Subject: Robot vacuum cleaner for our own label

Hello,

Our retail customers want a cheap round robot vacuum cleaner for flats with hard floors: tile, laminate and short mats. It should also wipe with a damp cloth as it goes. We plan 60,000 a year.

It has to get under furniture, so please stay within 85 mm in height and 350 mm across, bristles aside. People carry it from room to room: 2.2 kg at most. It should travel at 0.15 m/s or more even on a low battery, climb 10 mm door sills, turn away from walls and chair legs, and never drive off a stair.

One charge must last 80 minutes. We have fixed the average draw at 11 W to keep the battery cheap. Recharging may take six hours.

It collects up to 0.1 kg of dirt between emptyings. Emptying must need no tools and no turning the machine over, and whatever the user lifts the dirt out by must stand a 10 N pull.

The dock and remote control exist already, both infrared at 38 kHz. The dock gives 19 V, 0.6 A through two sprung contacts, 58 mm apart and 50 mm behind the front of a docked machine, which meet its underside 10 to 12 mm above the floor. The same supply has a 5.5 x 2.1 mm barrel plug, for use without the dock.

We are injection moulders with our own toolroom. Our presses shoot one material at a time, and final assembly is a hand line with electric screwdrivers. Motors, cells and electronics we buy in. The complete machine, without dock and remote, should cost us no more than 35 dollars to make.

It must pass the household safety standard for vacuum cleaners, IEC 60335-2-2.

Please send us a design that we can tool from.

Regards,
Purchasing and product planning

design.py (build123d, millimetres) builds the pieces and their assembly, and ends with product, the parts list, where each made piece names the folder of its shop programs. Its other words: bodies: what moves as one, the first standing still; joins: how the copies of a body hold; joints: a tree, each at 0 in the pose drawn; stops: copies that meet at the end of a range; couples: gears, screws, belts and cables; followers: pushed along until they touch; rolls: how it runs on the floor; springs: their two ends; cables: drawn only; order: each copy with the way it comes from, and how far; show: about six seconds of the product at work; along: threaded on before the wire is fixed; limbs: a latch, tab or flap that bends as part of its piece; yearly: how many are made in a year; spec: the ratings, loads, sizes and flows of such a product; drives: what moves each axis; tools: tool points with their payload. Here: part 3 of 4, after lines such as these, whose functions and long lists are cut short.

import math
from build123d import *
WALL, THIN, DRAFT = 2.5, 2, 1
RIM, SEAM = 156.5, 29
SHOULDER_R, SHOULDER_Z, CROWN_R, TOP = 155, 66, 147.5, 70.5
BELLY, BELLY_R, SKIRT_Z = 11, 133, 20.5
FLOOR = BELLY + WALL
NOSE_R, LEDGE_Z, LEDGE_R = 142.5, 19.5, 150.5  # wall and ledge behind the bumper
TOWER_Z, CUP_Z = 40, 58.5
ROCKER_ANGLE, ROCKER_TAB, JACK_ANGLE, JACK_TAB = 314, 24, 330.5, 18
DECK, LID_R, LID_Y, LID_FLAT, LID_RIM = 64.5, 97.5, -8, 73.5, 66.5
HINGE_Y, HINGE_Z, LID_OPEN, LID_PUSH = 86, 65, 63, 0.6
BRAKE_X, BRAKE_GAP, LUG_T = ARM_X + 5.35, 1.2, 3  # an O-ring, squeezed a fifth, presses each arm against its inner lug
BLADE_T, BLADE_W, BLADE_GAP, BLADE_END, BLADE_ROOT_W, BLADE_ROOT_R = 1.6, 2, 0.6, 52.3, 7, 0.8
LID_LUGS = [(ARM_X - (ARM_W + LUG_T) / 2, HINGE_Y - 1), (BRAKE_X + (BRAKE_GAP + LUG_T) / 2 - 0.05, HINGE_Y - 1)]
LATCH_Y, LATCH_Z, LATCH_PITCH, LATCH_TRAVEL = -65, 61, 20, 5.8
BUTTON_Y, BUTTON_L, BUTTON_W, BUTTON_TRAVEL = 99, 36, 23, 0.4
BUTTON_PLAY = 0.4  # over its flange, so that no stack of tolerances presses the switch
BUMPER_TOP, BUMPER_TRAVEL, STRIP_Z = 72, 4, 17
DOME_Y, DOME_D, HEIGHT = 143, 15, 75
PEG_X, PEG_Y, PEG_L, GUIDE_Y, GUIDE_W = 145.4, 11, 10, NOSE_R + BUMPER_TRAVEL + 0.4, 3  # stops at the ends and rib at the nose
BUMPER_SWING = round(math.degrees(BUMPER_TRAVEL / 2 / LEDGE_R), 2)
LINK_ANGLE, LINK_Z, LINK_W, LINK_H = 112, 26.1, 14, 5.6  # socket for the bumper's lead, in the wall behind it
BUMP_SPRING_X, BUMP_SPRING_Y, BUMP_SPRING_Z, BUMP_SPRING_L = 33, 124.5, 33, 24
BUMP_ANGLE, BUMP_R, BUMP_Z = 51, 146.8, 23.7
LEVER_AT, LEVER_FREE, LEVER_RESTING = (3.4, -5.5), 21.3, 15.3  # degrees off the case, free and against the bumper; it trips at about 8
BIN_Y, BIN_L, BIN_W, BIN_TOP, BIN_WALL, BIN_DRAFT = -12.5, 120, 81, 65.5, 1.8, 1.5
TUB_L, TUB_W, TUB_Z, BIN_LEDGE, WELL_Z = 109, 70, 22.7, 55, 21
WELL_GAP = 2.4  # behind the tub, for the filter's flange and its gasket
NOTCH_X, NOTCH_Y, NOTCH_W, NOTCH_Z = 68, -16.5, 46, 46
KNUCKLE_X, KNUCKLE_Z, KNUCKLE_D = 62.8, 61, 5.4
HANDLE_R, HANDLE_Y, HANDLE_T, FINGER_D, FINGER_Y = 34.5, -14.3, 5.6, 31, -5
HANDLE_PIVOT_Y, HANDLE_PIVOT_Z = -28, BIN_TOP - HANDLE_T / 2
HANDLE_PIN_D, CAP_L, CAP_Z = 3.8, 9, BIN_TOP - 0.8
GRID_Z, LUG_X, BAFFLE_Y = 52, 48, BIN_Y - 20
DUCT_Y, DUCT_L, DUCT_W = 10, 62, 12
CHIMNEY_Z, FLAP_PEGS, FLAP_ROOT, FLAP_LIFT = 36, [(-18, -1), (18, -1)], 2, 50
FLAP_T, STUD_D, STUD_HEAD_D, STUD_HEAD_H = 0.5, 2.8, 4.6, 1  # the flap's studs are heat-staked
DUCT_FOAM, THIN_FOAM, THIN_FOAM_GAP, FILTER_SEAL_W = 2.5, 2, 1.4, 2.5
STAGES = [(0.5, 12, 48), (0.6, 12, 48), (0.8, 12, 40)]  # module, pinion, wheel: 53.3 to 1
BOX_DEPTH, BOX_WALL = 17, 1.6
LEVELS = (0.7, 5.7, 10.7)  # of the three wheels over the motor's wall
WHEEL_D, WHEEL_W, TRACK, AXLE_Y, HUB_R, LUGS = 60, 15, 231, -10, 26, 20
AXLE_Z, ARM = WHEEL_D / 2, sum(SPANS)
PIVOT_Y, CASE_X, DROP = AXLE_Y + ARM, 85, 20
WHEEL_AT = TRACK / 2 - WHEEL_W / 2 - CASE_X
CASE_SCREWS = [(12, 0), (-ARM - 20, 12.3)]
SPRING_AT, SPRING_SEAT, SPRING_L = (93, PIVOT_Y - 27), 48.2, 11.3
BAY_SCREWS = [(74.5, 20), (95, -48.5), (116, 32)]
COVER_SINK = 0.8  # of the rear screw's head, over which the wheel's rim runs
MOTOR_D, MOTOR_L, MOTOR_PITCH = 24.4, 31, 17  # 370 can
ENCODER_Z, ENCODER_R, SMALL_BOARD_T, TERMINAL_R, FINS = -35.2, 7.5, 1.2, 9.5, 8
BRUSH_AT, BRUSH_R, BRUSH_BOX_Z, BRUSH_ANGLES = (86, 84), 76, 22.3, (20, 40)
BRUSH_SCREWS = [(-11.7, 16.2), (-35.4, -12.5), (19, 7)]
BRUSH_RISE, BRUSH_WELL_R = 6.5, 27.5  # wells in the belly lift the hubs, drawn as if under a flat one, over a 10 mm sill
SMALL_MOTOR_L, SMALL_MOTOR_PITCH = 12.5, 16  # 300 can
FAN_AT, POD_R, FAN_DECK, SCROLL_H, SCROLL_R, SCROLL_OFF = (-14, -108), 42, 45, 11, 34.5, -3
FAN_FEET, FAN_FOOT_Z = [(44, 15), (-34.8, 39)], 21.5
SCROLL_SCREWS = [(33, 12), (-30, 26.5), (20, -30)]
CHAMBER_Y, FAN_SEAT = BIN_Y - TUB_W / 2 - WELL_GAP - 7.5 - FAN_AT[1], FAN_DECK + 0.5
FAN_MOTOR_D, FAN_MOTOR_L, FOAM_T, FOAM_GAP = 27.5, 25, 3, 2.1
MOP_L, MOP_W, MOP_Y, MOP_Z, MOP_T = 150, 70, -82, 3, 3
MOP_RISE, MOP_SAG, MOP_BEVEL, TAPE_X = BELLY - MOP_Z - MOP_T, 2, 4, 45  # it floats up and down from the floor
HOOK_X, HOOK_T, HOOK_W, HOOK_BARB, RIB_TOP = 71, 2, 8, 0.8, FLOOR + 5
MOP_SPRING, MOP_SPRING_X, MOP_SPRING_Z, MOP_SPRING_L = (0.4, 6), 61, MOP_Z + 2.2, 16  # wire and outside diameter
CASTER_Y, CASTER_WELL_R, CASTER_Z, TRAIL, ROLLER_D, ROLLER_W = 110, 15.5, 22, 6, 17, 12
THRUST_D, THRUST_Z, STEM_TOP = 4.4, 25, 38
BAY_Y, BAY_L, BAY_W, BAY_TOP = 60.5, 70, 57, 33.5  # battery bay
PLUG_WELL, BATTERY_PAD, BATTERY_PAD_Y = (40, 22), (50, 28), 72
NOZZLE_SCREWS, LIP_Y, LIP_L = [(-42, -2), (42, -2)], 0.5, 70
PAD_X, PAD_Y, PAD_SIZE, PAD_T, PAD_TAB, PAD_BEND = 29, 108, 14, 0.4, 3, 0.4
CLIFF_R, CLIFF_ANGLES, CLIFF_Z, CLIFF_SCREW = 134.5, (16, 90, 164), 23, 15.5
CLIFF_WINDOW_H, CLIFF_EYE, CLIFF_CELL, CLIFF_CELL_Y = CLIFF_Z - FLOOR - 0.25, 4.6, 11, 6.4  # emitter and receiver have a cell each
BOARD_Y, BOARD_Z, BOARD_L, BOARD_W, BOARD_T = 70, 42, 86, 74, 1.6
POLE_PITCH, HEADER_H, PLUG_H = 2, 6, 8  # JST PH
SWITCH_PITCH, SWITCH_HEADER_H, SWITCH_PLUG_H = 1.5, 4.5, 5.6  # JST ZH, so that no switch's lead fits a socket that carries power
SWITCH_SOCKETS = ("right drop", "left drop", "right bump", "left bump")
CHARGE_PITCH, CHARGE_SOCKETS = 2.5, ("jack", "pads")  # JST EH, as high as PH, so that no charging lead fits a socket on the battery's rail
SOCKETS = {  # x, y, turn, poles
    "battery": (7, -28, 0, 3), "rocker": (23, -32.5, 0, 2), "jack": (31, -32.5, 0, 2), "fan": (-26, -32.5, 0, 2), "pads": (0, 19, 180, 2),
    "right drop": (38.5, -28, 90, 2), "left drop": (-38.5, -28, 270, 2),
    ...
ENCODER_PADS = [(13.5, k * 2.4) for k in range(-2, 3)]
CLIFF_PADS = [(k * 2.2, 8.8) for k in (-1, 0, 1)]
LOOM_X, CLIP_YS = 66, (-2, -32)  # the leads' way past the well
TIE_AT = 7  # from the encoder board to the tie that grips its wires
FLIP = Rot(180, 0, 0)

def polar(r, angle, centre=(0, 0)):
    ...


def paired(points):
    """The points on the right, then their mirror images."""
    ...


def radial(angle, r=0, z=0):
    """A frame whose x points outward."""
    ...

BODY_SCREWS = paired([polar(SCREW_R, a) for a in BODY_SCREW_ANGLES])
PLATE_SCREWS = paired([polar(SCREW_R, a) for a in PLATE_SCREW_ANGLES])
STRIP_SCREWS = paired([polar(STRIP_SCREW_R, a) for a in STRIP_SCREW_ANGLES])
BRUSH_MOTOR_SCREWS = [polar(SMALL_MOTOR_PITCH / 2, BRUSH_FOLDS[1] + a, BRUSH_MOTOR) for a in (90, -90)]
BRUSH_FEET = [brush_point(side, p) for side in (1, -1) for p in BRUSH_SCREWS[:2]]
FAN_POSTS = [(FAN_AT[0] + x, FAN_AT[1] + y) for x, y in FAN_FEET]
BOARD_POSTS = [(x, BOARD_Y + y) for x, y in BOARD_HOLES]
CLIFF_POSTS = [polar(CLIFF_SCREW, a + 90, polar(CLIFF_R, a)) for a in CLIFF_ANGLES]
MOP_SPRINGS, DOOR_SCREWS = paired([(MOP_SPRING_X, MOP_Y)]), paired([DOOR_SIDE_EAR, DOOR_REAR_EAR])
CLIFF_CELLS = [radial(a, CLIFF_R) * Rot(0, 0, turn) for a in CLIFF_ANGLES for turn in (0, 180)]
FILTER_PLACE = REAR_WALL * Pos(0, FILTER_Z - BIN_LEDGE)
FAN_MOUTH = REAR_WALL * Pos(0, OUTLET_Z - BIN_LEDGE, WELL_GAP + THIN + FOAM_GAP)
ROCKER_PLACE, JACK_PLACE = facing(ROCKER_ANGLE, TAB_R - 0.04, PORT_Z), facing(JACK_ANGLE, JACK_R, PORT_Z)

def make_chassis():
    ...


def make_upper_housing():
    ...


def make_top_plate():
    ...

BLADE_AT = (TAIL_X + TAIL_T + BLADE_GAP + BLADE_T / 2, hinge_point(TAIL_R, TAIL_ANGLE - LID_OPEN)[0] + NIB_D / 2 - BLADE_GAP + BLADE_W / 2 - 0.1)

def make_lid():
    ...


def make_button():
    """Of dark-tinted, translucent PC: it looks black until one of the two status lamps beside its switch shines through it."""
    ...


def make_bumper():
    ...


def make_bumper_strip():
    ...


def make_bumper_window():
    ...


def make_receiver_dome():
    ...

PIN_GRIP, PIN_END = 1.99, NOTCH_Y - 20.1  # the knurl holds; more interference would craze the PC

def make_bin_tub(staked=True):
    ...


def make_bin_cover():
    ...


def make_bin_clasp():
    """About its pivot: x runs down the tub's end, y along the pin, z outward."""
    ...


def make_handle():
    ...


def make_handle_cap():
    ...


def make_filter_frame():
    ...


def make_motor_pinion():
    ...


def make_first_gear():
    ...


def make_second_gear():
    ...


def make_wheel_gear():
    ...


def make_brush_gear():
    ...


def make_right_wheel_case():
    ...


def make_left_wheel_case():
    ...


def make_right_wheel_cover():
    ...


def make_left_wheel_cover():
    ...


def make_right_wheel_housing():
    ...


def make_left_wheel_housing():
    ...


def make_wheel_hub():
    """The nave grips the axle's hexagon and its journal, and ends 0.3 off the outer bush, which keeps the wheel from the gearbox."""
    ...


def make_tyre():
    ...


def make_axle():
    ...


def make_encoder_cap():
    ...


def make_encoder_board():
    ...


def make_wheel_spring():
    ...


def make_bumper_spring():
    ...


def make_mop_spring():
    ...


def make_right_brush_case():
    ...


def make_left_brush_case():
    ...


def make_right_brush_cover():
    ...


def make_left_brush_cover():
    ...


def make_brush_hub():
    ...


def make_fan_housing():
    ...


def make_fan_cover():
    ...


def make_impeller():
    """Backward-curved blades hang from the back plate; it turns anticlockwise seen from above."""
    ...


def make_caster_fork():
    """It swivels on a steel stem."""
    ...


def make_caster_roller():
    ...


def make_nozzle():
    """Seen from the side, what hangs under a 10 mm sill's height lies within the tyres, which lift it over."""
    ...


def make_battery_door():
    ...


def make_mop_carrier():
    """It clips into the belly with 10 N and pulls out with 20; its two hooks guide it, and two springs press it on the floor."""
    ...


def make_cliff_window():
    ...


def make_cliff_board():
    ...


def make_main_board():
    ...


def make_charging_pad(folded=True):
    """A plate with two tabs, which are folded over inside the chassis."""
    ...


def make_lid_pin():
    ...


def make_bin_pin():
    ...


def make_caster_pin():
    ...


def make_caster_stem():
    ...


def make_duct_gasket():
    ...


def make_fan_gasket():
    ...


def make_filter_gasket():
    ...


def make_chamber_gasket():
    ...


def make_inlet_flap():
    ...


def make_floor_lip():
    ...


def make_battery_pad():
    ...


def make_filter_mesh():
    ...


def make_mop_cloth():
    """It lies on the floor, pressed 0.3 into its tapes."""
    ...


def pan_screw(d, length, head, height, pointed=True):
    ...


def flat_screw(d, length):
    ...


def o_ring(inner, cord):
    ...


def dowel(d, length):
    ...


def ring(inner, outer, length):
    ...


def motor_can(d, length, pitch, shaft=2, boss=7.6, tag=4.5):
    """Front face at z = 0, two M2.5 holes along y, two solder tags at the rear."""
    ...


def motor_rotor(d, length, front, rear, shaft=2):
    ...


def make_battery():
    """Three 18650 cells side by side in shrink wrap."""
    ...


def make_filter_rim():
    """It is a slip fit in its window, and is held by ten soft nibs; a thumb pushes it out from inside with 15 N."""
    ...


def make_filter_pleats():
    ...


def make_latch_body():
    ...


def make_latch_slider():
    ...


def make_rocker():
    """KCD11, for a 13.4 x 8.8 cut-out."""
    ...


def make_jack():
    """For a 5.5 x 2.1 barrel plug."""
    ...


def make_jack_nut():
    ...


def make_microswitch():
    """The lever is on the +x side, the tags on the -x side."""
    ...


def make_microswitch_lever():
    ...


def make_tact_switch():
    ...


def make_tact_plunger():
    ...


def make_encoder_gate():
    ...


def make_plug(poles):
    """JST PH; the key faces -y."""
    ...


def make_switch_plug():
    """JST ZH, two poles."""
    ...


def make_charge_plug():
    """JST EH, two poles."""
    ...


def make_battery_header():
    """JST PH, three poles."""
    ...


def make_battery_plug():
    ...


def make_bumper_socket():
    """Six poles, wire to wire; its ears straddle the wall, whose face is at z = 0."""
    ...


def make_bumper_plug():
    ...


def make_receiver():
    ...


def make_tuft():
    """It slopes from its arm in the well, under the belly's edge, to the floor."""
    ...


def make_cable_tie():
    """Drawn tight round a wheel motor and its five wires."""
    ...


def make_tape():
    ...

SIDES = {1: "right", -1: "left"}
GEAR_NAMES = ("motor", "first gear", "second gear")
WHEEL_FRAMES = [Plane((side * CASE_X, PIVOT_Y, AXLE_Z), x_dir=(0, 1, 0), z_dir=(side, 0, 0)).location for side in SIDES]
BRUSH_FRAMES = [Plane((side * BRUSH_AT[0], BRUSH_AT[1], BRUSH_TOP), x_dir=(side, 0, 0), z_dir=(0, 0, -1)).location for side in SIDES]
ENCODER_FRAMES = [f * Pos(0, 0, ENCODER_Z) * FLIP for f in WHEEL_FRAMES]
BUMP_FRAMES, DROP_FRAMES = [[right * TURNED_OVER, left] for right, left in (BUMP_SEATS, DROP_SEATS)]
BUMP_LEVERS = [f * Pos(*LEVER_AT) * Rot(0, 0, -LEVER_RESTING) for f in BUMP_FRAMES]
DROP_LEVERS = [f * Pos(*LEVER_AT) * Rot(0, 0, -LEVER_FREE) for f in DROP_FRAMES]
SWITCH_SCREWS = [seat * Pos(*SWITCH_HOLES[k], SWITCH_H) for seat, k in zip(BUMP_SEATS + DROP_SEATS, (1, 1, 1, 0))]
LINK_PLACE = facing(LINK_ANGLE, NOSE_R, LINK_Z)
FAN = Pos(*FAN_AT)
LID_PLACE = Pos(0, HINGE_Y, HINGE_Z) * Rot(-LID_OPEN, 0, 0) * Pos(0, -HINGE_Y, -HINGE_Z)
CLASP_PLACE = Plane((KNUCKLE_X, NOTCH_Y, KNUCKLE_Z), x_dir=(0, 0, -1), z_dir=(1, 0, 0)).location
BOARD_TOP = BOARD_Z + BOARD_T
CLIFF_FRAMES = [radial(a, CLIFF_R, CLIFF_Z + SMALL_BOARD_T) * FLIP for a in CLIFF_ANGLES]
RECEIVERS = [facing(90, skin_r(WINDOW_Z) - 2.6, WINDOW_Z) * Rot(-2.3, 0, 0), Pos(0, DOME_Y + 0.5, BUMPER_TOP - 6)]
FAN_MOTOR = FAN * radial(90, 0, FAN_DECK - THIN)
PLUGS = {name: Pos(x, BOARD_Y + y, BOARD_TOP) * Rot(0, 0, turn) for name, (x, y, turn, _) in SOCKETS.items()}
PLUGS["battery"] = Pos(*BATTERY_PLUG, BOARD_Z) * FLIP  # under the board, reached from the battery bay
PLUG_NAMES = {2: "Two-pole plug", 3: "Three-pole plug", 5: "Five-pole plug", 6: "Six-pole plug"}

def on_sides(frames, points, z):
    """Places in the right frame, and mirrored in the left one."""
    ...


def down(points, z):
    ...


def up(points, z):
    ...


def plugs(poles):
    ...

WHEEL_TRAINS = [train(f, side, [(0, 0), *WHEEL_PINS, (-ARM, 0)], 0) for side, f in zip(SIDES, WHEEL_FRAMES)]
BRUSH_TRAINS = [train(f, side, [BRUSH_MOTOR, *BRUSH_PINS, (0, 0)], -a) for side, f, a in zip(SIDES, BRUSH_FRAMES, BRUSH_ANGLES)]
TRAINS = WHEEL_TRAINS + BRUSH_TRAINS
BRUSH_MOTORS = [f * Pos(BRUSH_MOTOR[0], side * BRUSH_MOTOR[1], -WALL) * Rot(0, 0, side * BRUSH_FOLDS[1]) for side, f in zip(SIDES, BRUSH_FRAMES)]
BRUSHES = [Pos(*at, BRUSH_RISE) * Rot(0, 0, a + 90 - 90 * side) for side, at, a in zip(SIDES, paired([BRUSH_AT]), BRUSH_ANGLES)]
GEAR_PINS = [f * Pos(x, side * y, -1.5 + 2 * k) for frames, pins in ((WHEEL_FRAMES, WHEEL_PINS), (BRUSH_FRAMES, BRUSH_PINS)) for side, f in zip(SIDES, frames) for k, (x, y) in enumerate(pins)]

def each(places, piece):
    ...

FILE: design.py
if __name__ == "__main__":
    screw, motor_screw = pan_screw(2.6, 8, 4.9, 2.16), pan_screw(2.5, 5, 5, 2.1, False)
    microswitch, lever = make_microswitch(), make_microswitch_lever()
    assembly = Compound(children=[
        Location() * make_chassis(),  # Chassis-1
        Location() * make_upper_housing(),  # Upper housing-1
        Location() * make_top_plate(),  # Top plate-1

        *each(up(BODY_SCREWS, TOWER_Z - WALL), pan_screw(2.9, 13, 5.5, 2.4)),  # Body screw
        *each(up(PLATE_SCREWS, CUP_Z - WALL), screw),  # Plate screw
        LID_PLACE * make_lid(),  # Lid-1
        *each([Pos(side * (LID_LUGS[1][0] + LUG_T / 2), HINGE_Y, HINGE_Z) * Rot(0, side * 90, 0) for side in SIDES], make_lid_pin()),  # Lid pin
        *each([Pos(side * BRAKE_X, HINGE_Y, HINGE_Z) * Rot(0, 90, 0) for side in SIDES], o_ring(3, 1.5)),  # Lid friction ring
        Pos(0, LATCH_Y, LATCH_Z) * make_latch_body(),  # Latch body-1
        Pos(0, LATCH_Y, LATCH_Z) * make_latch_slider(),  # Latch slider-1
        *each(down(paired([(LATCH_PITCH / 2, LATCH_Y)]), LATCH_Z), flat_screw(2, 6)),  # Latch screw
        Pos(0, BUTTON_Y, TOP - WALL - BUTTON_PLAY) * make_button(),  # Button-1
        Location() * make_bumper(),  # Bumper-1
        Location() * make_bumper_strip(),  # Bumper strip-1
        Location() * make_bumper_window(),  # Bumper window-1
        Pos(0, DOME_Y, BUMPER_TOP) * make_receiver_dome(),  # Receiver dome-1
        *each(RECEIVERS, make_receiver()),  # Infrared receiver
        LINK_PLACE * make_bumper_socket(),  # Bumper socket-1
        LINK_PLACE * make_bumper_plug(),  # Bumper plug-1
        *each(up(STRIP_SCREWS, SEAM - WALL), screw),  # Strip screw
        *each([Pos(x, BUMP_SPRING_Y, BUMP_SPRING_Z) * Rot(-90, 0, 0) for x in (BUMP_SPRING_X, -BUMP_SPRING_X)], make_bumper_spring()),  # Bumper spring
        *each(BUMP_FRAMES, microswitch),  # Bump switch
        *each(BUMP_LEVERS, lever),  # Bump switch lever
        *each(SWITCH_SCREWS, pan_screw(2, 10, 3.8, 1.66)),  # Switch screw
        Location() * make_bin_tub(),  # Bin tub-1
        Location() * make_bin_cover(),  # Bin cover-1
        CLASP_PLACE * make_bin_clasp(),  # Bin clasp-1
        *each([Pos(x, PIN_END, KNUCKLE_Z) * Rot(90, 0, 0) for x in (KNUCKLE_X, -KNUCKLE_X)], make_bin_pin()),  # Bin pin
        Location() * make_handle(),  # Handle-1
        *each([Pos(side * (HANDLE_R + 3.1), HANDLE_PIVOT_Y, CAP_Z) * Rot(0, 0, 90 + 90 * side) for side in SIDES], make_handle_cap()),  # Handle cap
        Location() * make_filter_frame(),  # Filter frame-1
        Pos(0, BIN_Y + 6.5, GRID_Z - 0.5) * make_filter_mesh(),  # Filter mesh-1
        FILTER_PLACE * make_filter_rim(),  # Filter rim-1
        FILTER_PLACE * make_filter_pleats(),  # Filter pleats-1
        FILTER_PLACE * Pos(0, 0, WELL_GAP - THIN_FOAM_GAP) * make_filter_gasket(),  # Filter gasket-1
        Pos(0, 0, CHIMNEY_Z) * make_inlet_flap(),  # Inlet flap-1
        Pos(0, DUCT_Y, WELL_Z) * make_duct_gasket(),  # Duct gasket-1
        WHEEL_FRAMES[0] * make_right_wheel_case(),  # Right wheel case-1
        WHEEL_FRAMES[1] * make_left_wheel_case(),  # Left wheel case-1
        WHEEL_FRAMES[0] * make_right_wheel_cover(),  # Right wheel cover-1
        WHEEL_FRAMES[1] * make_left_wheel_cover(),  # Left wheel cover-1
        Location() * make_right_wheel_housing(),  # Right wheel housing-1
        Location() * make_left_wheel_housing(),  # Left wheel housing-1
        *each(on_sides(WHEEL_FRAMES, [(0, 0)], -WALL), motor_can(MOTOR_D, MOTOR_L, MOTOR_PITCH)),  # Wheel motor
        *each(on_sides(WHEEL_FRAMES, [(0, 0)], -WALL), motor_rotor(MOTOR_D, MOTOR_L, 8, 10.3)),  # Wheel motor rotor
        *each(on_sides(WHEEL_FRAMES, [(0, MOTOR_PITCH / 2), (0, -MOTOR_PITCH / 2)], 0), motor_screw),  # Wheel motor screw
        *each([t[0] for t in TRAINS], make_motor_pinion()),  # Motor pinion
        *each([t[1] for t in TRAINS], make_first_gear()),  # First gear
        *each([t[2] for t in TRAINS], make_second_gear()),  # Second gear
        *each(GEAR_PINS, dowel(2, 18)),  # Gear pin
        *each([t[3] for t in WHEEL_TRAINS], make_wheel_gear()),  # Wheel gear
        *each(on_sides(WHEEL_FRAMES, [(-ARM, 0)], LEVELS[2] - 4.2), ring(3, 6, 4)),  # Inner bush
        *each(on_sides(WHEEL_FRAMES, [(-ARM, 0)], BOX_DEPTH + 4), ring(4, 7, 4)),  # Outer bush
        *each(on_sides(WHEEL_FRAMES, [(-ARM, 0)], 0), make_axle()),  # Axle
        *each(on_sides(WHEEL_FRAMES, [(-ARM, 0)], WHEEL_AT), make_wheel_hub()),  # Wheel hub
        *each(on_sides(WHEEL_FRAMES, [(-ARM, 0)], WHEEL_AT), make_tyre()),  # Tyre
        *each([f * Pos(x, side * y, BOX_DEPTH + WALL - sink) for side, f in zip(SIDES, WHEEL_FRAMES) for (x, y), sink in zip(CASE_SCREWS, (0, COVER_SINK))], screw),  # Wheel cover screw
        *each(on_sides(WHEEL_FRAMES, [(0, 0)], BOX_DEPTH + 1.2), dowel(3, 10)),  # Pivot pin
        *each(ENCODER_FRAMES, make_encoder_board()),  # Encoder board
        *each(on_sides(ENCODER_FRAMES, [(-ENCODER_R, 0)], SMALL_BOARD_T), make_encoder_gate()),  # Encoder gate
        *each(on_sides(ENCODER_FRAMES, [(0, 0)], SMALL_BOARD_T), make_encoder_cap()),  # Encoder cap
        *each(on_sides(WHEEL_FRAMES, [(0, 0)], ENCODER_Z + TIE_AT), make_cable_tie()),  # Cable tie
        *each(down(paired([SPRING_AT]), SPRING_SEAT), make_wheel_spring()),  # Wheel spring
        *each(DROP_FRAMES, microswitch),  # Drop switch
        *each(DROP_LEVERS, lever),  # Drop switch lever
        *each(down(paired(BAY_SCREWS), AXLE_Z + WALL), screw),  # Wheel housing screw
        BRUSH_FRAMES[0] * make_right_brush_case(),  # Right brush case-1
        BRUSH_FRAMES[1] * make_left_brush_case(),  # Left brush case-1
        BRUSH_FRAMES[0] * make_right_brush_cover(),  # Right brush cover-1
        BRUSH_FRAMES[1] * make_left_brush_cover(),  # Left brush cover-1
        *each(BRUSH_MOTORS, motor_can(MOTOR_D, SMALL_MOTOR_L, SMALL_MOTOR_PITCH, tag=2)),  # Brush motor
        *each(BRUSH_MOTORS, motor_rotor(MOTOR_D, SMALL_MOTOR_L, 8, 1)),  # Brush motor rotor
        *each(on_sides(BRUSH_FRAMES, BRUSH_MOTOR_SCREWS, 0), motor_screw),  # Brush motor screw
        *each([t[3] for t in BRUSH_TRAINS], make_brush_gear()),  # Brush gear
        *each([place * FLIP for place in on_sides(BRUSH_FRAMES, BRUSH_SCREWS, -WALL)], screw),  # Brush cover screw
        *each(up(BRUSH_FEET, BRUSH_BOX_Z - WALL), screw),  # Brush case screw
        *each(BRUSHES, make_brush_hub()),  # Brush hub
        *each([place * radial(k * 120) for place in BRUSHES for k in range(3)], make_tuft()),  # Bristle tuft
        *each(up(paired([BRUSH_AT]), 6 + BRUSH_RISE), screw),  # Brush screw
        FAN * make_fan_housing(),  # Fan housing-1
        FAN * Pos(0, 0, FAN_DECK + SCROLL_H) * make_fan_cover(),  # Fan cover-1
        FAN * Pos(0, 0, FAN_DECK) * make_impeller(),  # Impeller-1
        FAN_MOTOR * motor_can(FAN_MOTOR_D, FAN_MOTOR_L, SMALL_MOTOR_PITCH, 2.3, 8, 2),  # Fan motor-1
        FAN * Pos(0, 0, FAN_DECK - THIN) * motor_rotor(FAN_MOTOR_D, FAN_MOTOR_L, 12.2, 1, 2.3),  # Fan motor rotor-1
        *each([FAN * place for place in down(paired([(SMALL_MOTOR_PITCH / 2, 0)]), FAN_SEAT)], motor_screw),  # Fan motor screw
        *each([FAN * place for place in down(SCROLL_SCREWS, FAN_DECK + SCROLL_H + THIN)], screw),  # Fan cover screw
        *each(down(FAN_POSTS, FAN_FOOT_Z + WALL), screw),  # Fan screw
        FAN_MOUTH * Pos(0, 0, -FOAM_T) * make_fan_gasket(),  # Fan gasket-1
        FAN * Pos(0, 0, FLOOR) * make_chamber_gasket(),  # Chamber gasket-1
        Pos(0, CASTER_Y) * make_caster_fork(),  # Caster fork-1
        Pos(0, CASTER_Y - TRAIL, ROLLER_D / 2) * Rot(0, 90, 0) * make_caster_roller(),  # Caster roller-1
        Pos(ROLLER_W / 2 + 2.7, CASTER_Y - TRAIL, ROLLER_D / 2) * Rot(0, 90, 0) * make_caster_pin(),  # Caster pin-1
        Pos(0, CASTER_Y, STEM_TOP + 0.4) * make_caster_stem(),  # Caster stem-1
        Location() * make_nozzle(),  # Nozzle-1
        Pos(0, LIP_Y + 0.75, (BELLY - THIN + 0.5) / 2) * Rot(90, 0, 0) * make_floor_lip(),  # Floor lip-1
        *each(up(NOZZLE_SCREWS, BELLY - THIN), screw),  # Nozzle screw
        Pos(0, BAY_Y, BELLY + THIN) * make_battery(),  # Battery-1
        PLUGS["battery"] * make_battery_header(),  # Battery header-1
        PLUGS["battery"] * make_battery_plug(),  # Battery plug-1
        Pos(0, BATTERY_PAD_Y, BAY_TOP - 2) * make_battery_pad(),  # Battery pad-1
        Location() * make_battery_door(),  # Battery door-1
        *each(up(DOOR_SCREWS, BELLY), flat_screw(2.6, 8)),  # Door screw
        Pos(0, MOP_Y) * make_mop_carrier(),  # Mop carrier-1
        *each(down(MOP_SPRINGS, MOP_SPRING_Z), make_mop_spring()),  # Mop spring
        *each(down(paired([(TAPE_X, MOP_Y)]), MOP_Z - 0.8), make_tape()),  # Mop tape
        Pos(0, MOP_Y - MOP_BEVEL / 2) * make_mop_cloth(),  # Mop cloth-1
        *each(down(paired([(PAD_X, PAD_Y)]), BELLY - PAD_T), make_charging_pad()),  # Charging pad
        *each([cell * Pos(0, CLIFF_CELL_Y, FLOOR) for cell in CLIFF_CELLS], make_cliff_window()),  # Cliff window
        *each(CLIFF_FRAMES, make_cliff_board()),  # Cliff sensor board
        *each(down(CLIFF_POSTS, CLIFF_Z + SMALL_BOARD_T), screw),  # Cliff screw
        Pos(0, BOARD_Y, BOARD_Z) * make_main_board(),  # Main board-1
        *each(down(BOARD_POSTS, BOARD_TOP), screw),  # Board screw
        Pos(0, BUTTON_Y, BOARD_TOP) * make_tact_switch(),  # Tact switch-1
        Pos(0, BUTTON_Y, BOARD_TOP) * make_tact_plunger(),  # Tact plunger-1
        *each(plugs(2), make_plug(2)),  # Two-pole plug
        *each(plugs(3), make_plug(3)),  # Three-pole plug
        *each(plugs(5), make_plug(5)),  # Five-pole plug
        *each(plugs(6), make_plug(6)),  # Six-pole plug
        *each([PLUGS[name] for name in SWITCH_SOCKETS], make_switch_plug()),  # Switch plug
        *each([PLUGS[name] for name in CHARGE_SOCKETS], make_charge_plug()),  # Charge plug
        ROCKER_PLACE * make_rocker(),  # Rocker switch-1
        JACK_PLACE * make_jack(),  # Charging socket-1
        JACK_PLACE * Pos(0, 0, -WALL - 3.95) * make_jack_nut(),  # Socket nut-1
    ])


# ======== The product
def made(name, material, finish, **more):
    return {name: {"folder": name.lower().replace(" ", "_"), "material": material, "finish": finish, **more}}


def bought(names, what, **more):
    return {name: {"bought": what, **more} for name in names.split(", ")}


def motor(name, what, grams, pitch):
    holes = [{"male": False, "d": 2.5, "pitch": 0.45, "from": [0, y, 0], "to": [0, y, -3.2]} for y in (pitch / 2, -pitch / 2)]
    return bought(name, what, finish="zinc steel", material="steel", grams=0.65 * grams, threads=holes) | bought(name + " rotor", what, finish="steel", material="steel", grams=0.35 * grams)


def copies(name, first, count=1):
    return [f"{name}-{k}" for k in range(first, first + count)]


def of_side(name, k, count=1):
    """The copies of a piece that belong to side k (1 right, 2 left)."""
    return copies(name, (k - 1) * count + 1, count)


def hinge(name, on, at, axis, **more):
    return {"name": name, "type": "hinge", "on": on, "moves": name, "at": list(at), "axis": list(axis), **more}


def slide(name, on, at, axis, travel, start=0, **more):
    return {"name": name, "type": "slide", "on": on, "moves": name, "at": list(at), "axis": list(axis), "range": [start, travel], **more}


def put(names, way=None, travel=25, **more):
    return {"put": [names] if isinstance(names, str) else names, **({"from": list(way), "travel": travel} if way else {}), **more}


def group(name, steps, way, travel):
    return [{"group": name, "steps": steps}, put("@" + name, way, travel)]


def outward(angle, sign=1):
    return (*polar(sign, angle), 0)


ABOVE, BELOW, FRONT, BACK = (0, 0, 1), (0, 0, -1), (0, 1, 0), (0, -1, 0)
SATIN, GLOSS, BLACK, SMOKED, WHITE = "#3a3d45 plastic", "#0c0c0f plastic", "#1c1d21 plastic", "clear", "#ece9df plastic"
POM = "acetal (POM)"

pieces = {}
for name in ("Chassis", "Upper housing", "Bumper", "Bumper strip"):
    pieces |= made(name, "ABS", SATIN)
for name in ("Top plate", "Lid"):
    pieces |= made(name, "ABS", GLOSS)
for name in ("Filter frame", "Wheel hub", "Brush hub", "Fan housing", "Fan cover", "Impeller", "Nozzle", "Battery door", "Mop carrier",
             *[f"{side} {part}" for side in ("Right", "Left") for part in ("wheel case", "wheel cover", "wheel housing", "brush case", "brush cover")]):
    pieces |= made(name, "ABS", BLACK)
for name in ("Bin cover", "Bin clasp", "Handle cap", "Receiver dome", "Cliff window"):
    pieces |= made(name, "PC", SMOKED)
for name in ("Duct gasket", "Filter gasket", "Fan gasket", "Chamber gasket", "Battery pad"):
    pieces |= made(name, "foam", "black foam")
for name in ("Lid pin", "Bin pin", "Caster pin", "Caster stem", "Wheel spring", "Bumper spring", "Mop spring"):
    pieces |= made(name, "stainless steel 304", "stainless steel")
for name, material, finish in (
        ("Bumper window", "PC", "#cfd3da plastic"), ("Button", "PC", GLOSS), ("Handle", "ABS", "#d3102a plastic"), ("Tyre", "TPE", "#4a4c50 rubber"),
        ("Motor pinion", "PA6", WHITE), ("First gear", POM, WHITE), ("Second gear", "PA6", WHITE), ("Wheel gear", POM, WHITE), ("Brush gear", POM, WHITE),
        ("Encoder cap", POM, BLACK), ("Caster fork", POM, BLACK), ("Caster roller", "PA6", WHITE),
        ("Floor lip", "rubber EPDM", "black rubber"), ("Inlet flap", "silicone", "black rubber"),
        ("Filter mesh", "fabric", "#8d9096 fabric"), ("Mop cloth", "fabric", "#8db8dc fabric"),
        ("Axle", "cold-heading steel C10C", "zinc steel"),
        ("Main board", "FR4", "green plastic"), ("Encoder board", "FR4", "green plastic"), ("Cliff sensor board", "FR4", "green plastic")):
    pieces |= made(name, material, finish)
pieces |= made("Charging pad", "brass C260", "nickel", set=True) | made("Bin tub", "PC", SMOKED, set=True)
pieces |= bought("Plate screw, Strip screw, Wheel cover screw, Wheel housing screw, Brush cover screw, Brush case screw, Brush screw, Fan cover screw, Fan screw, "
                 "Nozzle screw, Cliff screw, Board screw", "TAPPING 2.6x8")
pieces |= bought("Body screw", "TAPPING 2.9x13") | bought("Switch screw", "TAPPING 2x10")
pieces |= bought("Door screw", "WOOD 2.6x8") | bought("Latch screw", "WOOD 2x6", finish="blackened steel")
pieces |= bought("Wheel motor screw, Brush motor screw, Fan motor screw", "ISO7045 M2.5x5") | bought("Socket nut", "ISO4035 M8x1")
pieces |= bought("Pivot pin", "ISO2338 3x10") | bought("Gear pin", "ISO2338 2x18")
pieces |= bought("Lid friction ring", "ORING 3x1.5") | bought("Cable tie", "nylon cable tie 2.5 x 100, trimmed", finish=WHITE, material="PA6", grams=0.3, flexible=True)
pieces |= bought("Inner bush", "sintered bronze bush 3x6x4", finish="bronze", material="sintered bronze") | bought("Outer bush", "sintered bronze bush 4x7x4", finish="bronze", material="sintered bronze")
pieces |= motor("Wheel motor", "brushed DC motor 370, 12 V 1 W, 4300 rpm, 2.2 mN m, at stall 11 mN m and 0.75 A, knurled shaft at both ends", 52, MOTOR_PITCH)
pieces |= motor("Brush motor", "brushed DC motor 300, 12 V 0.6 W, 8500 rpm, 0.65 mN m, knurled shaft, with varistor ring", 22, SMALL_MOTOR_PITCH)
pieces |= motor("Fan motor", "brushed DC motor 335, 12 V 6 W, 13000 rpm, 3 mN m, knurled shaft, with varistor ring", 56, SMALL_MOTOR_PITCH)
pieces |= bought("Battery", "Li-ion battery pack 3S 18650, 11.1 V 1.5 Ah, with protection board and thermistor", finish="#2f6fc0 plastic", grams=140)
pieces |= bought("Filter rim", "pleated HEPA filter cartridge 99 x 31 x 9", finish="black rubber", material="TPE", grams=6)
pieces |= bought("Filter pleats", "pleated HEPA filter cartridge 99 x 31 x 9", finish="white paper", material="paper", grams=2)
pieces |= bought("Latch body, Latch slider", "push-push latch with return spring", finish=GLOSS, material=POM, grams=1)
pieces |= bought("Bump switch, Drop switch", "microswitch with leaf lever, 30 V 1 A", finish=BLACK, material="PBT-GF30", grams=0.8)
pieces |= bought("Bump switch lever, Drop switch lever", "microswitch with leaf lever, 30 V 1 A", finish="stainless steel", material="stainless spring steel 301", grams=0.1)
pieces |= bought("Tact switch, Tact plunger", "tact switch 6 x 6 x 5 with dome spring, 12 V 50 mA", finish=BLACK, material="PA6", grams=0.2)
pieces |= bought("Encoder gate", "slotted photo-interrupter encoder ITR20403", finish=BLACK, material="PC", grams=0.2)
pieces |= bought("Infrared receiver", "infrared receiver 38 kHz, 3.3 V", finish=BLACK, material="PC", grams=0.4)
pieces |= bought("Rocker switch", "rocker switch KCD11, 250 V 3 A", finish=BLACK, material="PA6", grams=2) | bought("Charging socket", "JACK 5.5x2.1", finish=BLACK)
for poles, name in PLUG_NAMES.items():
    pieces |= bought(name, f"JST PH connector, {poles} poles, 2 A: header and keyed plug", finish=WHITE, material="PA6", grams=0.15 * poles)
for name, what, grams in (("Battery header", "JST PH header, 3 poles, 2 A", 0.25), ("Battery plug", "JST PH keyed plug, 3 poles, 2 A", 0.2),
                          ("Bumper socket", "wire-to-wire panel socket, 2 mm pitch, 6 poles, 2 A", 0.6), ("Bumper plug", "keyed plug, 2 mm pitch, 6 poles, 2 A", 0.4)):
    pieces |= bought(name, what, finish=WHITE, material="PA6", grams=grams)
pieces |= bought("Switch plug", "JST ZH connector, 2 poles, 1 A: header and keyed plug", finish=WHITE, material="PA6", grams=0.15)
pieces |= bought("Charge plug", "JST EH connector, 2 poles, 3 A: header and keyed plug", finish=WHITE, material="PA6", grams=0.3)
PLUG_COPIES = [copy for poles, name in PLUG_NAMES.items() for copy in copies(name, 1, len(plugs(poles)))]
PLUG_COPIES += copies("Switch plug", 1, len(SWITCH_SOCKETS)) + copies("Charge plug", 1, len(CHARGE_SOCKETS))
pieces |= bought("Bristle tuft", "tuft of nylon bristles 0.15", finish=BLACK, material="PA6", grams=0.3, flexible=True)
pieces |= bought("Mop tape", "hook-and-loop tape 20 x 50, self-adhesive hook side", finish="black fabric", material="fabric", grams=0.5)

bodies = {
    "frame": ["Chassis-1"],
    "lid": ["Lid-1"],
    "latch": ["Latch slider-1"],
    "button": ["Button-1", "Tact plunger-1"],
    "bumper": ["Bumper-1", "Bumper strip-1", "Bumper window-1", "Receiver dome-1", *copies("Infrared receiver", 1, 2), *copies("Strip screw", 1, 4)],
    "bin": ["Bin tub-1", "Filter frame-1", "Filter mesh-1", "Filter rim-1", "Filter pleats-1", "Filter gasket-1", "Inlet flap-1"],
    "bin cover": ["Bin cover-1", "Bin pin-2", *copies("Handle cap", 1, 2)],
    "bin clasp": ["Bin clasp-1", "Bin pin-1"],
    "handle": ["Handle-1"],
    "fan": ["Impeller-1", "Fan motor rotor-1"],
    "caster": ["Caster fork-1", "Caster pin-1", "Caster stem-1"],
    "mop": ["Mop carrier-1", "Mop cloth-1", *copies("Mop tape", 1, 2)],
    "caster roller": ["Caster roller-1"],
}
joints = [
    hinge("lid", "frame", (0, HINGE_Y, HINGE_Z), (1, 0, 0), range=[0, LID_OPEN + LID_PUSH], holds_by=["Lid-1", "right lid detent"]),
    slide("latch", "frame", (0, LATCH_Y, LATCH_Z), BELOW, LATCH_TRAVEL),
    slide("button", "frame", (0, BUTTON_Y, TOP), BELOW, BUTTON_TRAVEL, -BUTTON_PLAY, holds_by=["Tact switch-1", "Tact plunger-1"]),  # the cap only rests on the plunger
    {"name": "bumper", "type": "turn-slide", "on": "frame", "moves": "bumper", "at": [0, GUIDE_Y + 1, LEDGE_Z + 1], "axis": list(BACK), "about": list(ABOVE),
     "range": {"slide": [0, BUMPER_TRAVEL], "turn": [-BUMPER_SWING, BUMPER_SWING]}, "after": {"bumper.slide": BUMPER_TRAVEL / 2}},
    slide("mop", "frame", (0, MOP_Y, FLOOR), ABOVE, MOP_RISE, -MOP_SAG, lifted=True),
    slide("bin", "frame", (0, BIN_Y, BIN_LEDGE), ABOVE, 50, comes_out=True),
    hinge("bin clasp", "bin cover", (KNUCKLE_X, NOTCH_Y, KNUCKLE_Z), BACK, range=[0, 186], after={"bin": 50}, holds_by=["Bin clasp-1", "Bin tub-1"]),
    hinge("bin cover", "bin", (-KNUCKLE_X, NOTCH_Y, KNUCKLE_Z), BACK, range=[0, 150], after={"bin": 6, "bin clasp": 100}, holds_by="hand"),
    hinge("handle", "bin cover", (0, HANDLE_PIVOT_Y, HANDLE_PIVOT_Z), (1, 0, 0), range=[0, 105], holds_by="hand"),
    hinge("fan", "frame", (*FAN_AT, FAN_DECK), ABOVE),
    hinge("caster", "frame", (0, CASTER_Y, CASTER_Z), ABOVE),
    hinge("caster roller", "caster", (0, CASTER_Y - TRAIL, ROLLER_D / 2), (-1, 0, 0)),
]
stops = [
    {"joint": "lid", "at": 0, "between": ["Lid-1", "Top plate-1"]},
    {"joint": "lid", "at": LID_OPEN + LID_PUSH, "between": ["Lid-1", "Top plate-1"]},
    {"joint": "button", "at": -BUTTON_PLAY, "between": ["Button-1", "Top plate-1"]},
    {"joint": "button", "at": BUTTON_TRAVEL, "between": ["Tact plunger-1", "Tact switch-1"]},
    *[{"joint": "bumper.slide", "at": at, "between": ["Bumper strip-1", "Chassis-1"]} for at in (0, BUMPER_TRAVEL)],
    *[{"joint": "mop", "at": at, "between": [piece, "Chassis-1"]} for at, piece in ((-MOP_SAG, "right mop hook"), (MOP_RISE, "Mop carrier-1"))],
    {"joint": "bin", "at": 0, "between": ["Bin tub-1", "Top plate-1"]},
]
joins = [
    ["Bumper window-1", "Bumper-1", "glue"], ["Receiver dome-1", "Bumper-1", "glue"], ["Infrared receiver-1", "Bumper-1", "glue"], ["Infrared receiver-2", "Receiver dome-1", "glue"],
    ["Bin pin-1", "Bin clasp-1", "press"], ["Bin pin-2", "Bin cover-1", "press"], ["Filter rim-1", "Bin tub-1", "press"], ["Filter gasket-1", "Filter rim-1", "glue"],
    ["Filter mesh-1", "Filter frame-1", "glue"],
    ["Filter frame-1", "Bin tub-1", "rests"],  # it lies on four ribs under the cover, and is lifted out by its lugs
    ["Bin tub-1", "Inlet flap-1", "stake"], ["Duct gasket-1", "Top plate-1", "glue"], ["Fan gasket-1", "Fan housing-1", "glue"], ["Chamber gasket-1", "Chassis-1", "glue"],
    ["Impeller-1", "Fan motor rotor-1", "press"], ["Caster pin-1", "Caster fork-1", "press"], ["Caster stem-1", "Caster fork-1", "press"],
    ["Floor lip-1", "Nozzle-1", "glue"], ["Battery pad-1", "Chassis-1", "glue"],
    ["Tact switch-1", "Main board-1", "solder"], ["Rocker switch-1", "Chassis-1", "snap"],
    ["Battery header-1", "Main board-1", "solder"], ["Battery plug-1", "Battery header-1", "press"], ["Bumper plug-1", "Bumper socket-1", "press"],
    *[[plug, "Main board-1", "solder"] for plug in PLUG_COPIES],  # only the headers are soldered; the plugs pull out
]
drives = [{"joint": "fan", "by": ["Fan motor-1", "Fan motor rotor-1"], "rated": 0.003, "peak": 0.012, "speed": 13000 * 6}]
followers = [{"joint": "latch", "between": ["Latch slider-1", "Lid-1"], "toward": -1}]
limbs = [{"name": "flap", "of": "Inlet flap-1", "box": [[-40, FLAP_ROOT, -1], [40, 25, 2]], "at": [0, FLAP_ROOT, CHIMNEY_Z + FLAP_T / 2], "axis": [1, 0, 0], "range": [0, FLAP_LIFT]}]
couples, springs, drive_steps, wheel_steps = [], [], [], []

for k, (side, hand) in enumerate(SIDES.items(), 1):
    Hand, out, inward = hand.title(), (side, 0, 0), (-side, 0, 0)
    arm, wheel, brush = f"{hand} arm", f"{hand} wheel", f"{hand} brush"
    case, cover, housing = f"{Hand} wheel case-1", f"{Hand} wheel cover-1", f"{Hand} wheel housing-1"
    tufts = of_side("Bristle tuft", k, 3)
    bodies[arm] = [case, cover, *[f"{n}-{k}" for n in ("Wheel motor", "Inner bush", "Outer bush", "Pivot pin", "Encoder board", "Encoder gate", "Cable tie")],
                   *of_side("Gear pin", k, 2), *of_side("Wheel motor screw", k, 2), *of_side("Wheel cover screw", k, 2)]
    bodies[wheel] = [f"{n}-{k}" for n in ("Wheel hub", "Tyre", "Axle", "Wheel gear")]
    bodies[brush] = [f"Brush hub-{k}", f"Brush gear-{k}", f"Brush screw-{k}", *tufts]
    joints += [hinge(arm, "frame", (side * CASE_X, PIVOT_Y, AXLE_Z), (1, 0, 0), range=[0, DROP], lifted=True),
               hinge(wheel, arm, (side * TRACK / 2, AXLE_Y, AXLE_Z), (-1, 0, 0)),
               hinge(brush, "frame", (side * BRUSH_AT[0], BRUSH_AT[1], BRUSH_BOX_Z), (0, 0, side))]
    for joint, on, axis, n, kind in ((wheel, arm, (-1, 0, 0), k, "Wheel"), (brush, "frame", (0, 0, side), k + 2, "Brush")):
        shafts = [f"{joint} {name}" for name in GEAR_NAMES] + [joint]
        gears = [f"Motor pinion-{n}", f"First gear-{n}", f"Second gear-{n}", f"{kind} gear-{k}"]
        for stage, (_, small, large) in reversed(list(enumerate(STAGES))):
            bodies[shafts[stage]] = [gears[stage]]
            joints.append(hinge(shafts[stage], on, TRAINS[n - 1][stage].position, axis))
            couples.append({"follows": shafts[stage], "drive": shafts[stage + 1], "ratio": -large / small, "between": gears[stage:stage + 2]})
        bodies[shafts[0]].append(f"{kind} motor rotor-{k}")
        joins.append([gears[0], f"{kind} motor rotor-{k}", "press"])
    bodies[f"{wheel} motor"].append(f"Encoder cap-{k}")
    drives += [{"joint": wheel, "by": [f"Wheel motor-{k}", f"Wheel motor rotor-{k}"], "rated": 0.09, "peak": 0.45, "speed": 480},
               {"joint": brush, "by": [f"Brush motor-{k}", f"Brush motor rotor-{k}"], "rated": 0.025, "peak": 0.08, "speed": 960}]
    stops += [{"joint": arm, "at": 0, "between": [case, housing]}, {"joint": arm, "at": DROP, "between": [case, "Chassis-1"]}]
    springs += [{"copy": f"Wheel spring-{k}", "from": ["frame", [side * SPRING_AT[0], SPRING_AT[1], SPRING_SEAT + SPRING_L]], "to": [arm, [side * SPRING_AT[0], SPRING_AT[1], SPRING_SEAT]]},
                {"copy": f"Bumper spring-{k}", "from": ["frame", [side * BUMP_SPRING_X, BUMP_SPRING_Y, BUMP_SPRING_Z]], "to": ["bumper", [side * BUMP_SPRING_X, BUMP_SPRING_Y + BUMP_SPRING_L, BUMP_SPRING_Z]]},
                {"copy": f"Mop spring-{k}", "from": ["frame", [side * MOP_SPRING_X, MOP_Y, MOP_SPRING_Z + MOP_SPRING_L]], "to": ["mop", [side * MOP_SPRING_X, MOP_Y, MOP_SPRING_Z]]}]
    for kind, place, rest, pusher in (("Bump", BUMP_LEVERS[k - 1], LEVER_RESTING, "Bumper strip-1"), ("Drop", DROP_LEVERS[k - 1], LEVER_FREE, case)):
        name = f"{hand} {kind.lower()} lever"
        bodies[name] = [f"{kind} switch lever-{k}"]
        joints.append(hinge(name, "frame", place.position, (0, 0, -side), range=[rest - LEVER_FREE, rest - 0.5]))
        followers.append({"joint": name, "between": [*bodies[name], pusher], "toward": -1})
    x, y, hook = side * BLADE_AT[0], BLADE_AT[1], side * (HOOK_X - HOOK_T / 2)
    limbs += [{"name": f"{hand} lid detent", "of": "Top plate-1", "box": [[x - 2, y - 2, BLADE_END - 1], [x + 2, y + BLADE_ROOT_W, TOP - WALL - 0.5]], "at": [x, y, TOP - WALL - 0.5], "axis": [0, -side, 0], "range": [0, 4.5]},
              {"name": f"{hand} mop hook", "of": "Mop carrier-1", "box": [[hook - 2, -HOOK_W, MOP_Z + MOP_T + 0.2], [hook + 2, HOOK_W, SEAM]], "at": [hook, MOP_Y, MOP_Z + MOP_T + 0.2], "axis": [0, -side, 0], "range": [0, 3]}]
    followers.append({"joint": f"{hand} lid detent", "between": [f"{hand} lid detent", "Lid-1"], "toward": -1})
    joins += [[f"Lid pin-{k}", "Top plate-1", "press"], [f"Handle cap-{k}", "Bin cover-1", "glue"], [f"Inner bush-{k}", case, "press"], [f"Outer bush-{k}", cover, "press"],
              [f"Pivot pin-{k}", cover, "press"], [f"Axle-{k}", f"Wheel gear-{k}", "press"], [f"Axle-{k}", f"Wheel hub-{k}", "press"], [f"Tyre-{k}", f"Wheel hub-{k}", "press"],
              [f"Encoder cap-{k}", f"Wheel motor rotor-{k}", "press"], [f"Encoder board-{k}", f"Wheel motor-{k}", "solder"], [f"Encoder gate-{k}", f"Encoder board-{k}", "solder"],
              [f"Cable tie-{k}", f"Wheel motor-{k}", "tie"], [f"Charging pad-{k}", "Chassis-1", "stake"],  # its tabs are folded over
              [f"Mop tape-{k}", "Mop carrier-1", "glue"],
              [f"Mop tape-{k}", "Mop cloth-1", "sew"],  # the tape's hooks grip the cloth's loops, and it peels off for washing
              *[[tuft, f"Brush hub-{k}", "glue"] for tuft in tufts]]
    drive_steps += group(f"{hand} brush drive", [
        put(f"{Hand} brush cover-1"), put([f"Brush motor-{k}", f"Brush motor rotor-{k}"], ABOVE), put(of_side("Brush motor screw", k, 2), BELOW),
        put(f"Motor pinion-{k + 2}", BELOW), put(of_side("Gear pin", k + 2, 2), BELOW), put(f"First gear-{k + 2}", BELOW), put(f"Second gear-{k + 2}", BELOW),
        put(f"Brush gear-{k}", BELOW), put(f"{Hand} brush case-1", BELOW, 40), put(of_side("Brush cover screw", k, 3), ABOVE)], ABOVE, 45)
    wheel_steps += group(f"{hand} wheel module", [
        put(case), put(f"Inner bush-{k}", out), put([f"Wheel motor-{k}", f"Wheel motor rotor-{k}"], inward), put(of_side("Wheel motor screw", k, 2), out),
        put(f"Motor pinion-{k}", out), put(of_side("Gear pin", k, 2), out), put(f"First gear-{k}", out), put(f"Second gear-{k}", out), put(f"Wheel gear-{k}", out),
        *group(f"{hand} gearbox cover", [put(cover), put([f"Outer bush-{k}", f"Pivot pin-{k}"], out)], out, 25), put(of_side("Wheel cover screw", k, 2), out),
        *group(f"{hand} road wheel", [put(f"Wheel hub-{k}"), put(f"Tyre-{k}", inward), put(f"Axle-{k}", out, 40)], out, 35),
        *group(f"{hand} encoder", [put(f"Encoder board-{k}"), put(f"Encoder gate-{k}", inward, 10)], inward, 20), put(f"Encoder cap-{k}", inward, 15),
        put(f"Cable tie-{k}", in_place="tied")], ABOVE, 60)
    wheel_steps += [put(f"Wheel spring-{k}", ABOVE), put(housing, ABOVE, 40), put([f"Drop switch-{k}", f"Drop switch lever-{k}"], ABOVE)]

order = [
    put("Chassis-1"), put(copies("Charging pad", 1, 2), BELOW, 10),
    put(copies("Cliff window", 1, 6), ABOVE, 40), put(copies("Cliff sensor board", 1, 3), ABOVE), put(copies("Cliff screw", 1, 3), ABOVE),
    *group("suction nozzle", [put("Nozzle-1"), put("Floor lip-1", BELOW, 10)], BELOW, 15), put(copies("Nozzle screw", 1, 2), BELOW),
    *group("front caster", [put("Caster fork-1"), put("Caster roller-1", BELOW), put("Caster pin-1", (1, 0, 0))], BELOW, 30), put("Caster stem-1", ABOVE),
    put("Rocker switch-1", outward(ROCKER_ANGLE)), put("Charging socket-1", outward(JACK_ANGLE)), put("Socket nut-1", outward(JACK_ANGLE, -1), 12),
    put("Chamber gasket-1", ABOVE), *group("blower", [
        put("Fan housing-1"), put(["Fan motor-1", "Fan motor rotor-1"], BELOW, 45), put(copies("Fan motor screw", 1, 2), ABOVE), put("Impeller-1", ABOVE),
        put("Fan cover-1", ABOVE), put(copies("Fan cover screw", 1, 3), ABOVE), put("Fan gasket-1", FRONT, 10)], ABOVE, 45), put(copies("Fan screw", 1, 2), ABOVE, 35),
    *drive_steps, put(copies("Brush case screw", 1, 4), BELOW),
    *wheel_steps, put(copies("Wheel housing screw", 1, 6), ABOVE, 35),
    *[put([f"Bump switch-{k}", f"Bump switch lever-{k}"], ABOVE) for k in (1, 2)], put(copies("Switch screw", 1, 4), ABOVE), put(copies("Bumper spring", 1, 2), ABOVE), put("Bumper socket-1", ABOVE),
    *group("controller", [put("Main board-1"), put(["Tact switch-1", "Tact plunger-1"], ABOVE, 10), put("Battery header-1", BELOW, 10),
                          put(PLUG_COPIES, ABOVE, 10)], ABOVE, 25), put(copies("Board screw", 1, 4), ABOVE),
    put("Battery pad-1", BELOW, 30), put("Battery plug-1", BELOW, 35), put("Battery-1", BELOW, 30), put("Battery door-1", BELOW, 10), put(copies("Door screw", 1, 4), BELOW),
    *group("upper body", [
        put("Top plate-1"), put(["Latch body-1", "Latch slider-1"], BELOW, 45), put(copies("Latch screw", 1, 2), ABOVE), put("Duct gasket-1", ABOVE, 55),
        put("Lid-1", turn={"at": [0, LID_FLAT - 1.5, TOP + 4.5], "axis": [1, 0, 0], "angle": -35}, path=[[0, -12, 8.5], [0, 0, 25]]),
        put(copies("Lid friction ring", 1, 2), BELOW, 12), put("Lid pin-1", (1, 0, 0), 20), put("Lid pin-2", (-1, 0, 0), 20), put("Button-1", BELOW, 35),
        put("Upper housing-1", BELOW, 55), put(copies("Plate screw", 1, 6), BELOW, 35)], ABOVE, 60),
    put(copies("Body screw", 1, 6), BELOW, 45), put("Bumper plug-1", outward(LINK_ANGLE), 15),  # its lead lets the bumper wait 50 ahead
    *group("front bumper", [
        put("Bumper-1"), put("Bumper window-1", FRONT, 40), put("Receiver dome-1", ABOVE, 12), put(copies("Infrared receiver", 1, 2), BELOW, 40)], FRONT, 160),
    put("Bumper strip-1", BELOW), put(copies("Strip screw", 1, 4), BELOW),
    *[step for k, hand in enumerate(SIDES.values(), 1) for step in group(f"{hand} side brush", [put(f"Brush hub-{k}"), put(of_side("Bristle tuft", k, 3), BELOW, 10)], BELOW, 15)],
    put(copies("Brush screw", 1, 2), BELOW),
    *group("mop plate", [put("Mop carrier-1"), put(copies("Mop spring", 1, 2), ABOVE), put(copies("Mop tape", 1, 2), BELOW, 10), put("Mop cloth-1", BELOW, 10)], BELOW, 20),
    *group("dust bin", [
        put("Bin tub-1"), put("Inlet flap-1", ABOVE, 35), put(["Filter rim-1", "Filter pleats-1"], BACK), put("Filter gasket-1", BACK, 10),
        *group("sieve", [put("Filter frame-1"), put("Filter mesh-1", BELOW, 35)], ABOVE, 45),
        *group("bin top", [put("Bin cover-1"), put("Handle-1", ABOVE, 12), put(copies("Handle cap", 1, 2), ABOVE, 8)], ABOVE, 15),
        put("Bin clasp-1", path=[[0, 0, -0.9], [15, 0, 0]]), put(copies("Bin pin", 1, 2), BACK, 60)], ABOVE, 50),
]

# ======== Wiring
# Rails: battery 9 to 12.6 V, 2 A slow fuse, rocker (the only stop; it cuts every motor, on the dock too), reverse-polarity FET -> motor rail:
#   1 A running, 1.9 A with wheels and brushes stalled, as the controller then stops the fan; the fan is started softly.
#   3.3 V, 65 mA, from the motor rail by a regulator: controller, sensors. Asleep the robot draws about 1 mA: encoders, emitters and lamp are switched off.
#   Charge: 19 V from jack or pads, 1 A fuse -> charger chip, which runs from that alone (0.36 A, 12.6 V, trickle for a flat pack, thermistor) -> battery's fuse.
# Wheel motors (0.15 A, 0.75 A at stall): a DRV8870 each; their five-pole leads also bring 3.3 V to the encoder gates and take the pulses back. No brakes.
# Fan (0.5 A) and brush motors (0.06 A each): low-side FETs with flyback diodes and shunts, leads "fan" and "brush"; the controller cuts what is jammed.
#   The left brush motor has its wires crossed, so that both brushes sweep inward.
# Bump switches are wired on their normally closed contacts, drop switches on their normally open ones.
# Inputs of the controller: three cliff sensors (pulsed emitter, signal, ground), two bump switches, two drop switches, two receivers (through the bumper's plug), button, charger present.
RED, GREY, YELLOW, BLUE, DARK = ("#c8281e plastic", "#d8d8d8 plastic", "#e0c020 plastic", "#2050c0 plastic", "#151515 plastic")


def ends(frame, points, way):
    """Terminals in a piece's frame, each with the way in which its wire arrives."""
    return [((frame * Pos(*p)).position, (frame * Pos(*way)).position - frame.position) for p in points]


def pole_row(poles, z, pitch=POLE_PITCH):
    return [((k - (poles - 1) / 2) * pitch, 0, z) for k in range(poles)]


def link_row(z):
    """Poles 1 to 6 of the bumper's socket and of its plug: 3.3 V, signal and ground of the front receiver, then of the upper one."""
    return pole_row(6, z)[::-1]


def lead(socket, route, terminals, colours, body="frame", d=1, straight=0):
    """Wires that leave a plug on the board (or the pins given), run side by side along the route and part to their terminals, which they may reach by a straight run."""
    count = len(terminals)
    row = pole_row(count, SWITCH_PLUG_H, SWITCH_PITCH) if socket in SWITCH_SOCKETS else pole_row(count, PLUG_H, CHARGE_PITCH if socket in CHARGE_SOCKETS else POLE_PITCH)
    pins = ends(PLUGS[socket], row, ABOVE) if isinstance(socket, str) else socket
    line = [(pins[0][0] + pins[-1][0]) / 2, *map(Vector, route), (terminals[0][0] + terminals[-1][0]) / 2 - terminals[0][1] * straight]
    across, stations = (pins[-1][0] - pins[0][0]).normalized(), []
    for before, here, after in zip(line, line[1:], line[2:]):
        way = ((here - before).normalized() + (after - here).normalized()).normalized()
        across = (across - way * across.dot(way)).normalized()
        stations.append((here, way, across))
    point = lambda on, at, way: [on, [round(v, 2) for v in at], [round(v, 3) for v in way]]
    return [{"d": d, "finish": colour, "through": [point("frame", *pin), *[point("frame", at + side * (k - (count - 1) / 2) * (d + 0.1), way) for at, way, side in stations],
                                                   *[point(body, end[0] - end[1] * back, end[1]) for back in ((straight, 0) if straight else (0,))]]}
            for k, (pin, end, colour) in enumerate(zip(pins, terminals, colours))]


def sided(side, route):
    return [(side * x, y, z) for x, y, z in route]


def loom(x):
    """From the board over a wheel motor, and back through the forks beside the well."""
    return [(x - 9, 33, 48.5), (x - 1, 20, 37), (x, CLIP_YS[0], FLOOR + 9), (x, CLIP_YS[1], FLOOR + 8)]


def motor_tags(frame, length, way):
    return [(at, Vector(way)) for at, _ in ends(frame, [(0, s * TERMINAL_R, -length - 1.4) for s in (1, -1)], way)]


cables = [
    # The battery's lead is 80 long, so that the pack comes out of its bay before it is unplugged; it lies in a groove between the cells.
    *lead("battery", [(9, 46, 32.8), (16, 51.3, 32.4), (22, 50.5, 35), (19, 47, 38.8), (2, 50, 38.5), (-8, 51.3, 33.2), (-14, 51.3, 32.3), (-25, 51.3, 32.3), (-29, 51, 31.8)],
          ends(Pos(-31, BAY_Y - 9.2, BELLY + THIN + 18), [(0, y, 0) for y in (1.2, 0, -1.2)], (-1, 0, -1)), (DARK, YELLOW, RED), d=1.1),
    *lead("rocker", [(30, 35, 58.5), (44, 34, 56.5), *loom(LOOM_X - 1.4), (68, -60, 24), (84, -87, 34)], ends(ROCKER_PLACE, [(x, 0, -15) for x in (2.5, -2.5)], ABOVE), (RED, RED), d=1.2),
    *lead("jack", [(37, 37, 57), (47, 37.5, 55), *loom(LOOM_X + 1.4), (78, -54, 25), (104, -62, 35)], ends(JACK_PLACE, [(x, 0, -13) for x in (2, -2)], ABOVE), (RED, DARK)),
    *lead("fan", [*sided(-1, [(32, 35.5, 57.5), (45, 35, 55.5), *loom(LOOM_X)]), (-59, -60, 19), (-54.5, -72, 17.5), (-51, -83, 17), (-43, -88, 16.7), (-33, -89.5, 16.7)],
          motor_tags(FAN_MOTOR, FAN_MOTOR_L + 0.6, BACK), (RED, DARK)),
    *lead("front cliff", [(12, 109, 58), (10.5, 122, 50), (9, 132, 37)], ends(CLIFF_FRAMES[1], [(*p, 0) for p in CLIFF_PADS], ABOVE), (RED, GREY, DARK)),
    *lead("receivers", [(-15, 108, 58), (-28, 117, 52), (-43, 124.5, 42), (*polar(NOSE_R - 10, LINK_ANGLE), 32)],
          ends(LINK_PLACE, link_row(-7), (0, -0.6, 1)), (RED, GREY, DARK) * 2, d=0.8),
]
for k, (side, hand) in enumerate(SIDES.items()):
    cliff, tags = CLIFF_FRAMES[2 * k], [(-6.25, y, 2.9) for y in (5, -5)]
    rise = (cliff * Pos(*CLIFF_PADS[1], -12)).position + Vector(-side * 1.5, 3)
    cables += [
        *lead(f"{hand} wheel", sided(side, [(45, 52.5, 58.5), (62, 56, 55), (73, 60, 47), (73.5, 61, 37)]),
              ends(ENCODER_FRAMES[k], [(*p, 0) for p in ENCODER_PADS], ABOVE), (RED, BLUE, YELLOW, GREY, DARK), f"{hand} arm", 0.8, straight=TIE_AT + 2),
        *lead(f"{hand} drop", sided(side, [(44, 42, 57.5), (60, 38, 57), (76, 29, 58.5), (84, 28, 58.5)]),
              ends(DROP_FRAMES[k], [(-6.25, y, 2.9) for y in (0, -5)], (1, 0, 0)), (GREY, DARK)),
        *lead(f"{hand} brush", sided(side, [(44, 95.5, 57.5), (62, 95, 58.5)]), motor_tags(BRUSH_MOTORS[k], SMALL_MOTOR_L, (side, 0, 0))[::side], (RED, DARK)),
        *lead(f"{hand} cliff", [*sided(side, [(37, 104.5, 58), (56, 108, 55), (78, 110, 51), (97, 94, 50), (114, 69, 47)]), rise], ends(cliff, [(*p, 0) for p in CLIFF_PADS], ABOVE), (RED, GREY, DARK)),
        *lead(f"{hand} bump", sided(side, [(26, 107, 57.5), (42, 122, 53), (66, 118, 49), (*polar(NOSE_R - 3.8, BUMP_ANGLE + 1), 45), (*polar(NOSE_R - 3.7, BUMP_ANGLE), 36)]),
              [(at, Vector(BELOW)) for at, _ in ends(BUMP_FRAMES[k], tags, ABOVE)], (GREY, DARK)),
        # from the bumper's plug in a loop of slack, and along the wall to the receivers
        *lead(ends(LINK_PLACE, link_row(4.3)[3 * k:3 * k + 3], (0, 1, 1)),
              [(*polar(NOSE_R + r, LINK_ANGLE + a), z + 4 * k) for r, a, z in ((5.5, 1, 32), (4, 5 - k, 39), (2.5, 2, 45), (1.5, -7, 46), (1.5, -17, 49))],
              ends(RECEIVERS[k], [(x, 0, -3) for x in (-2, 0, 2)], ABOVE), (RED, GREY, DARK), "bumper", 0.8),
        {"d": 1, "finish": (RED, DARK)[k], "through": [["frame", [side * CHARGE_PITCH / 2, BOARD_Y + SOCKETS["pads"][1], BOARD_TOP + PLUG_H], [0, 0, 1]], ["frame", [side * 10, 94, 59.5], [side, 1, 0]],
                                                    ["frame", [side * 18, 110, 56], [side * 0.3, 1, -1]], ["frame", [side * PAD_X, PAD_Y + 9.5, FLOOR + PAD_T], [0, 0, -1]]]},
    ]
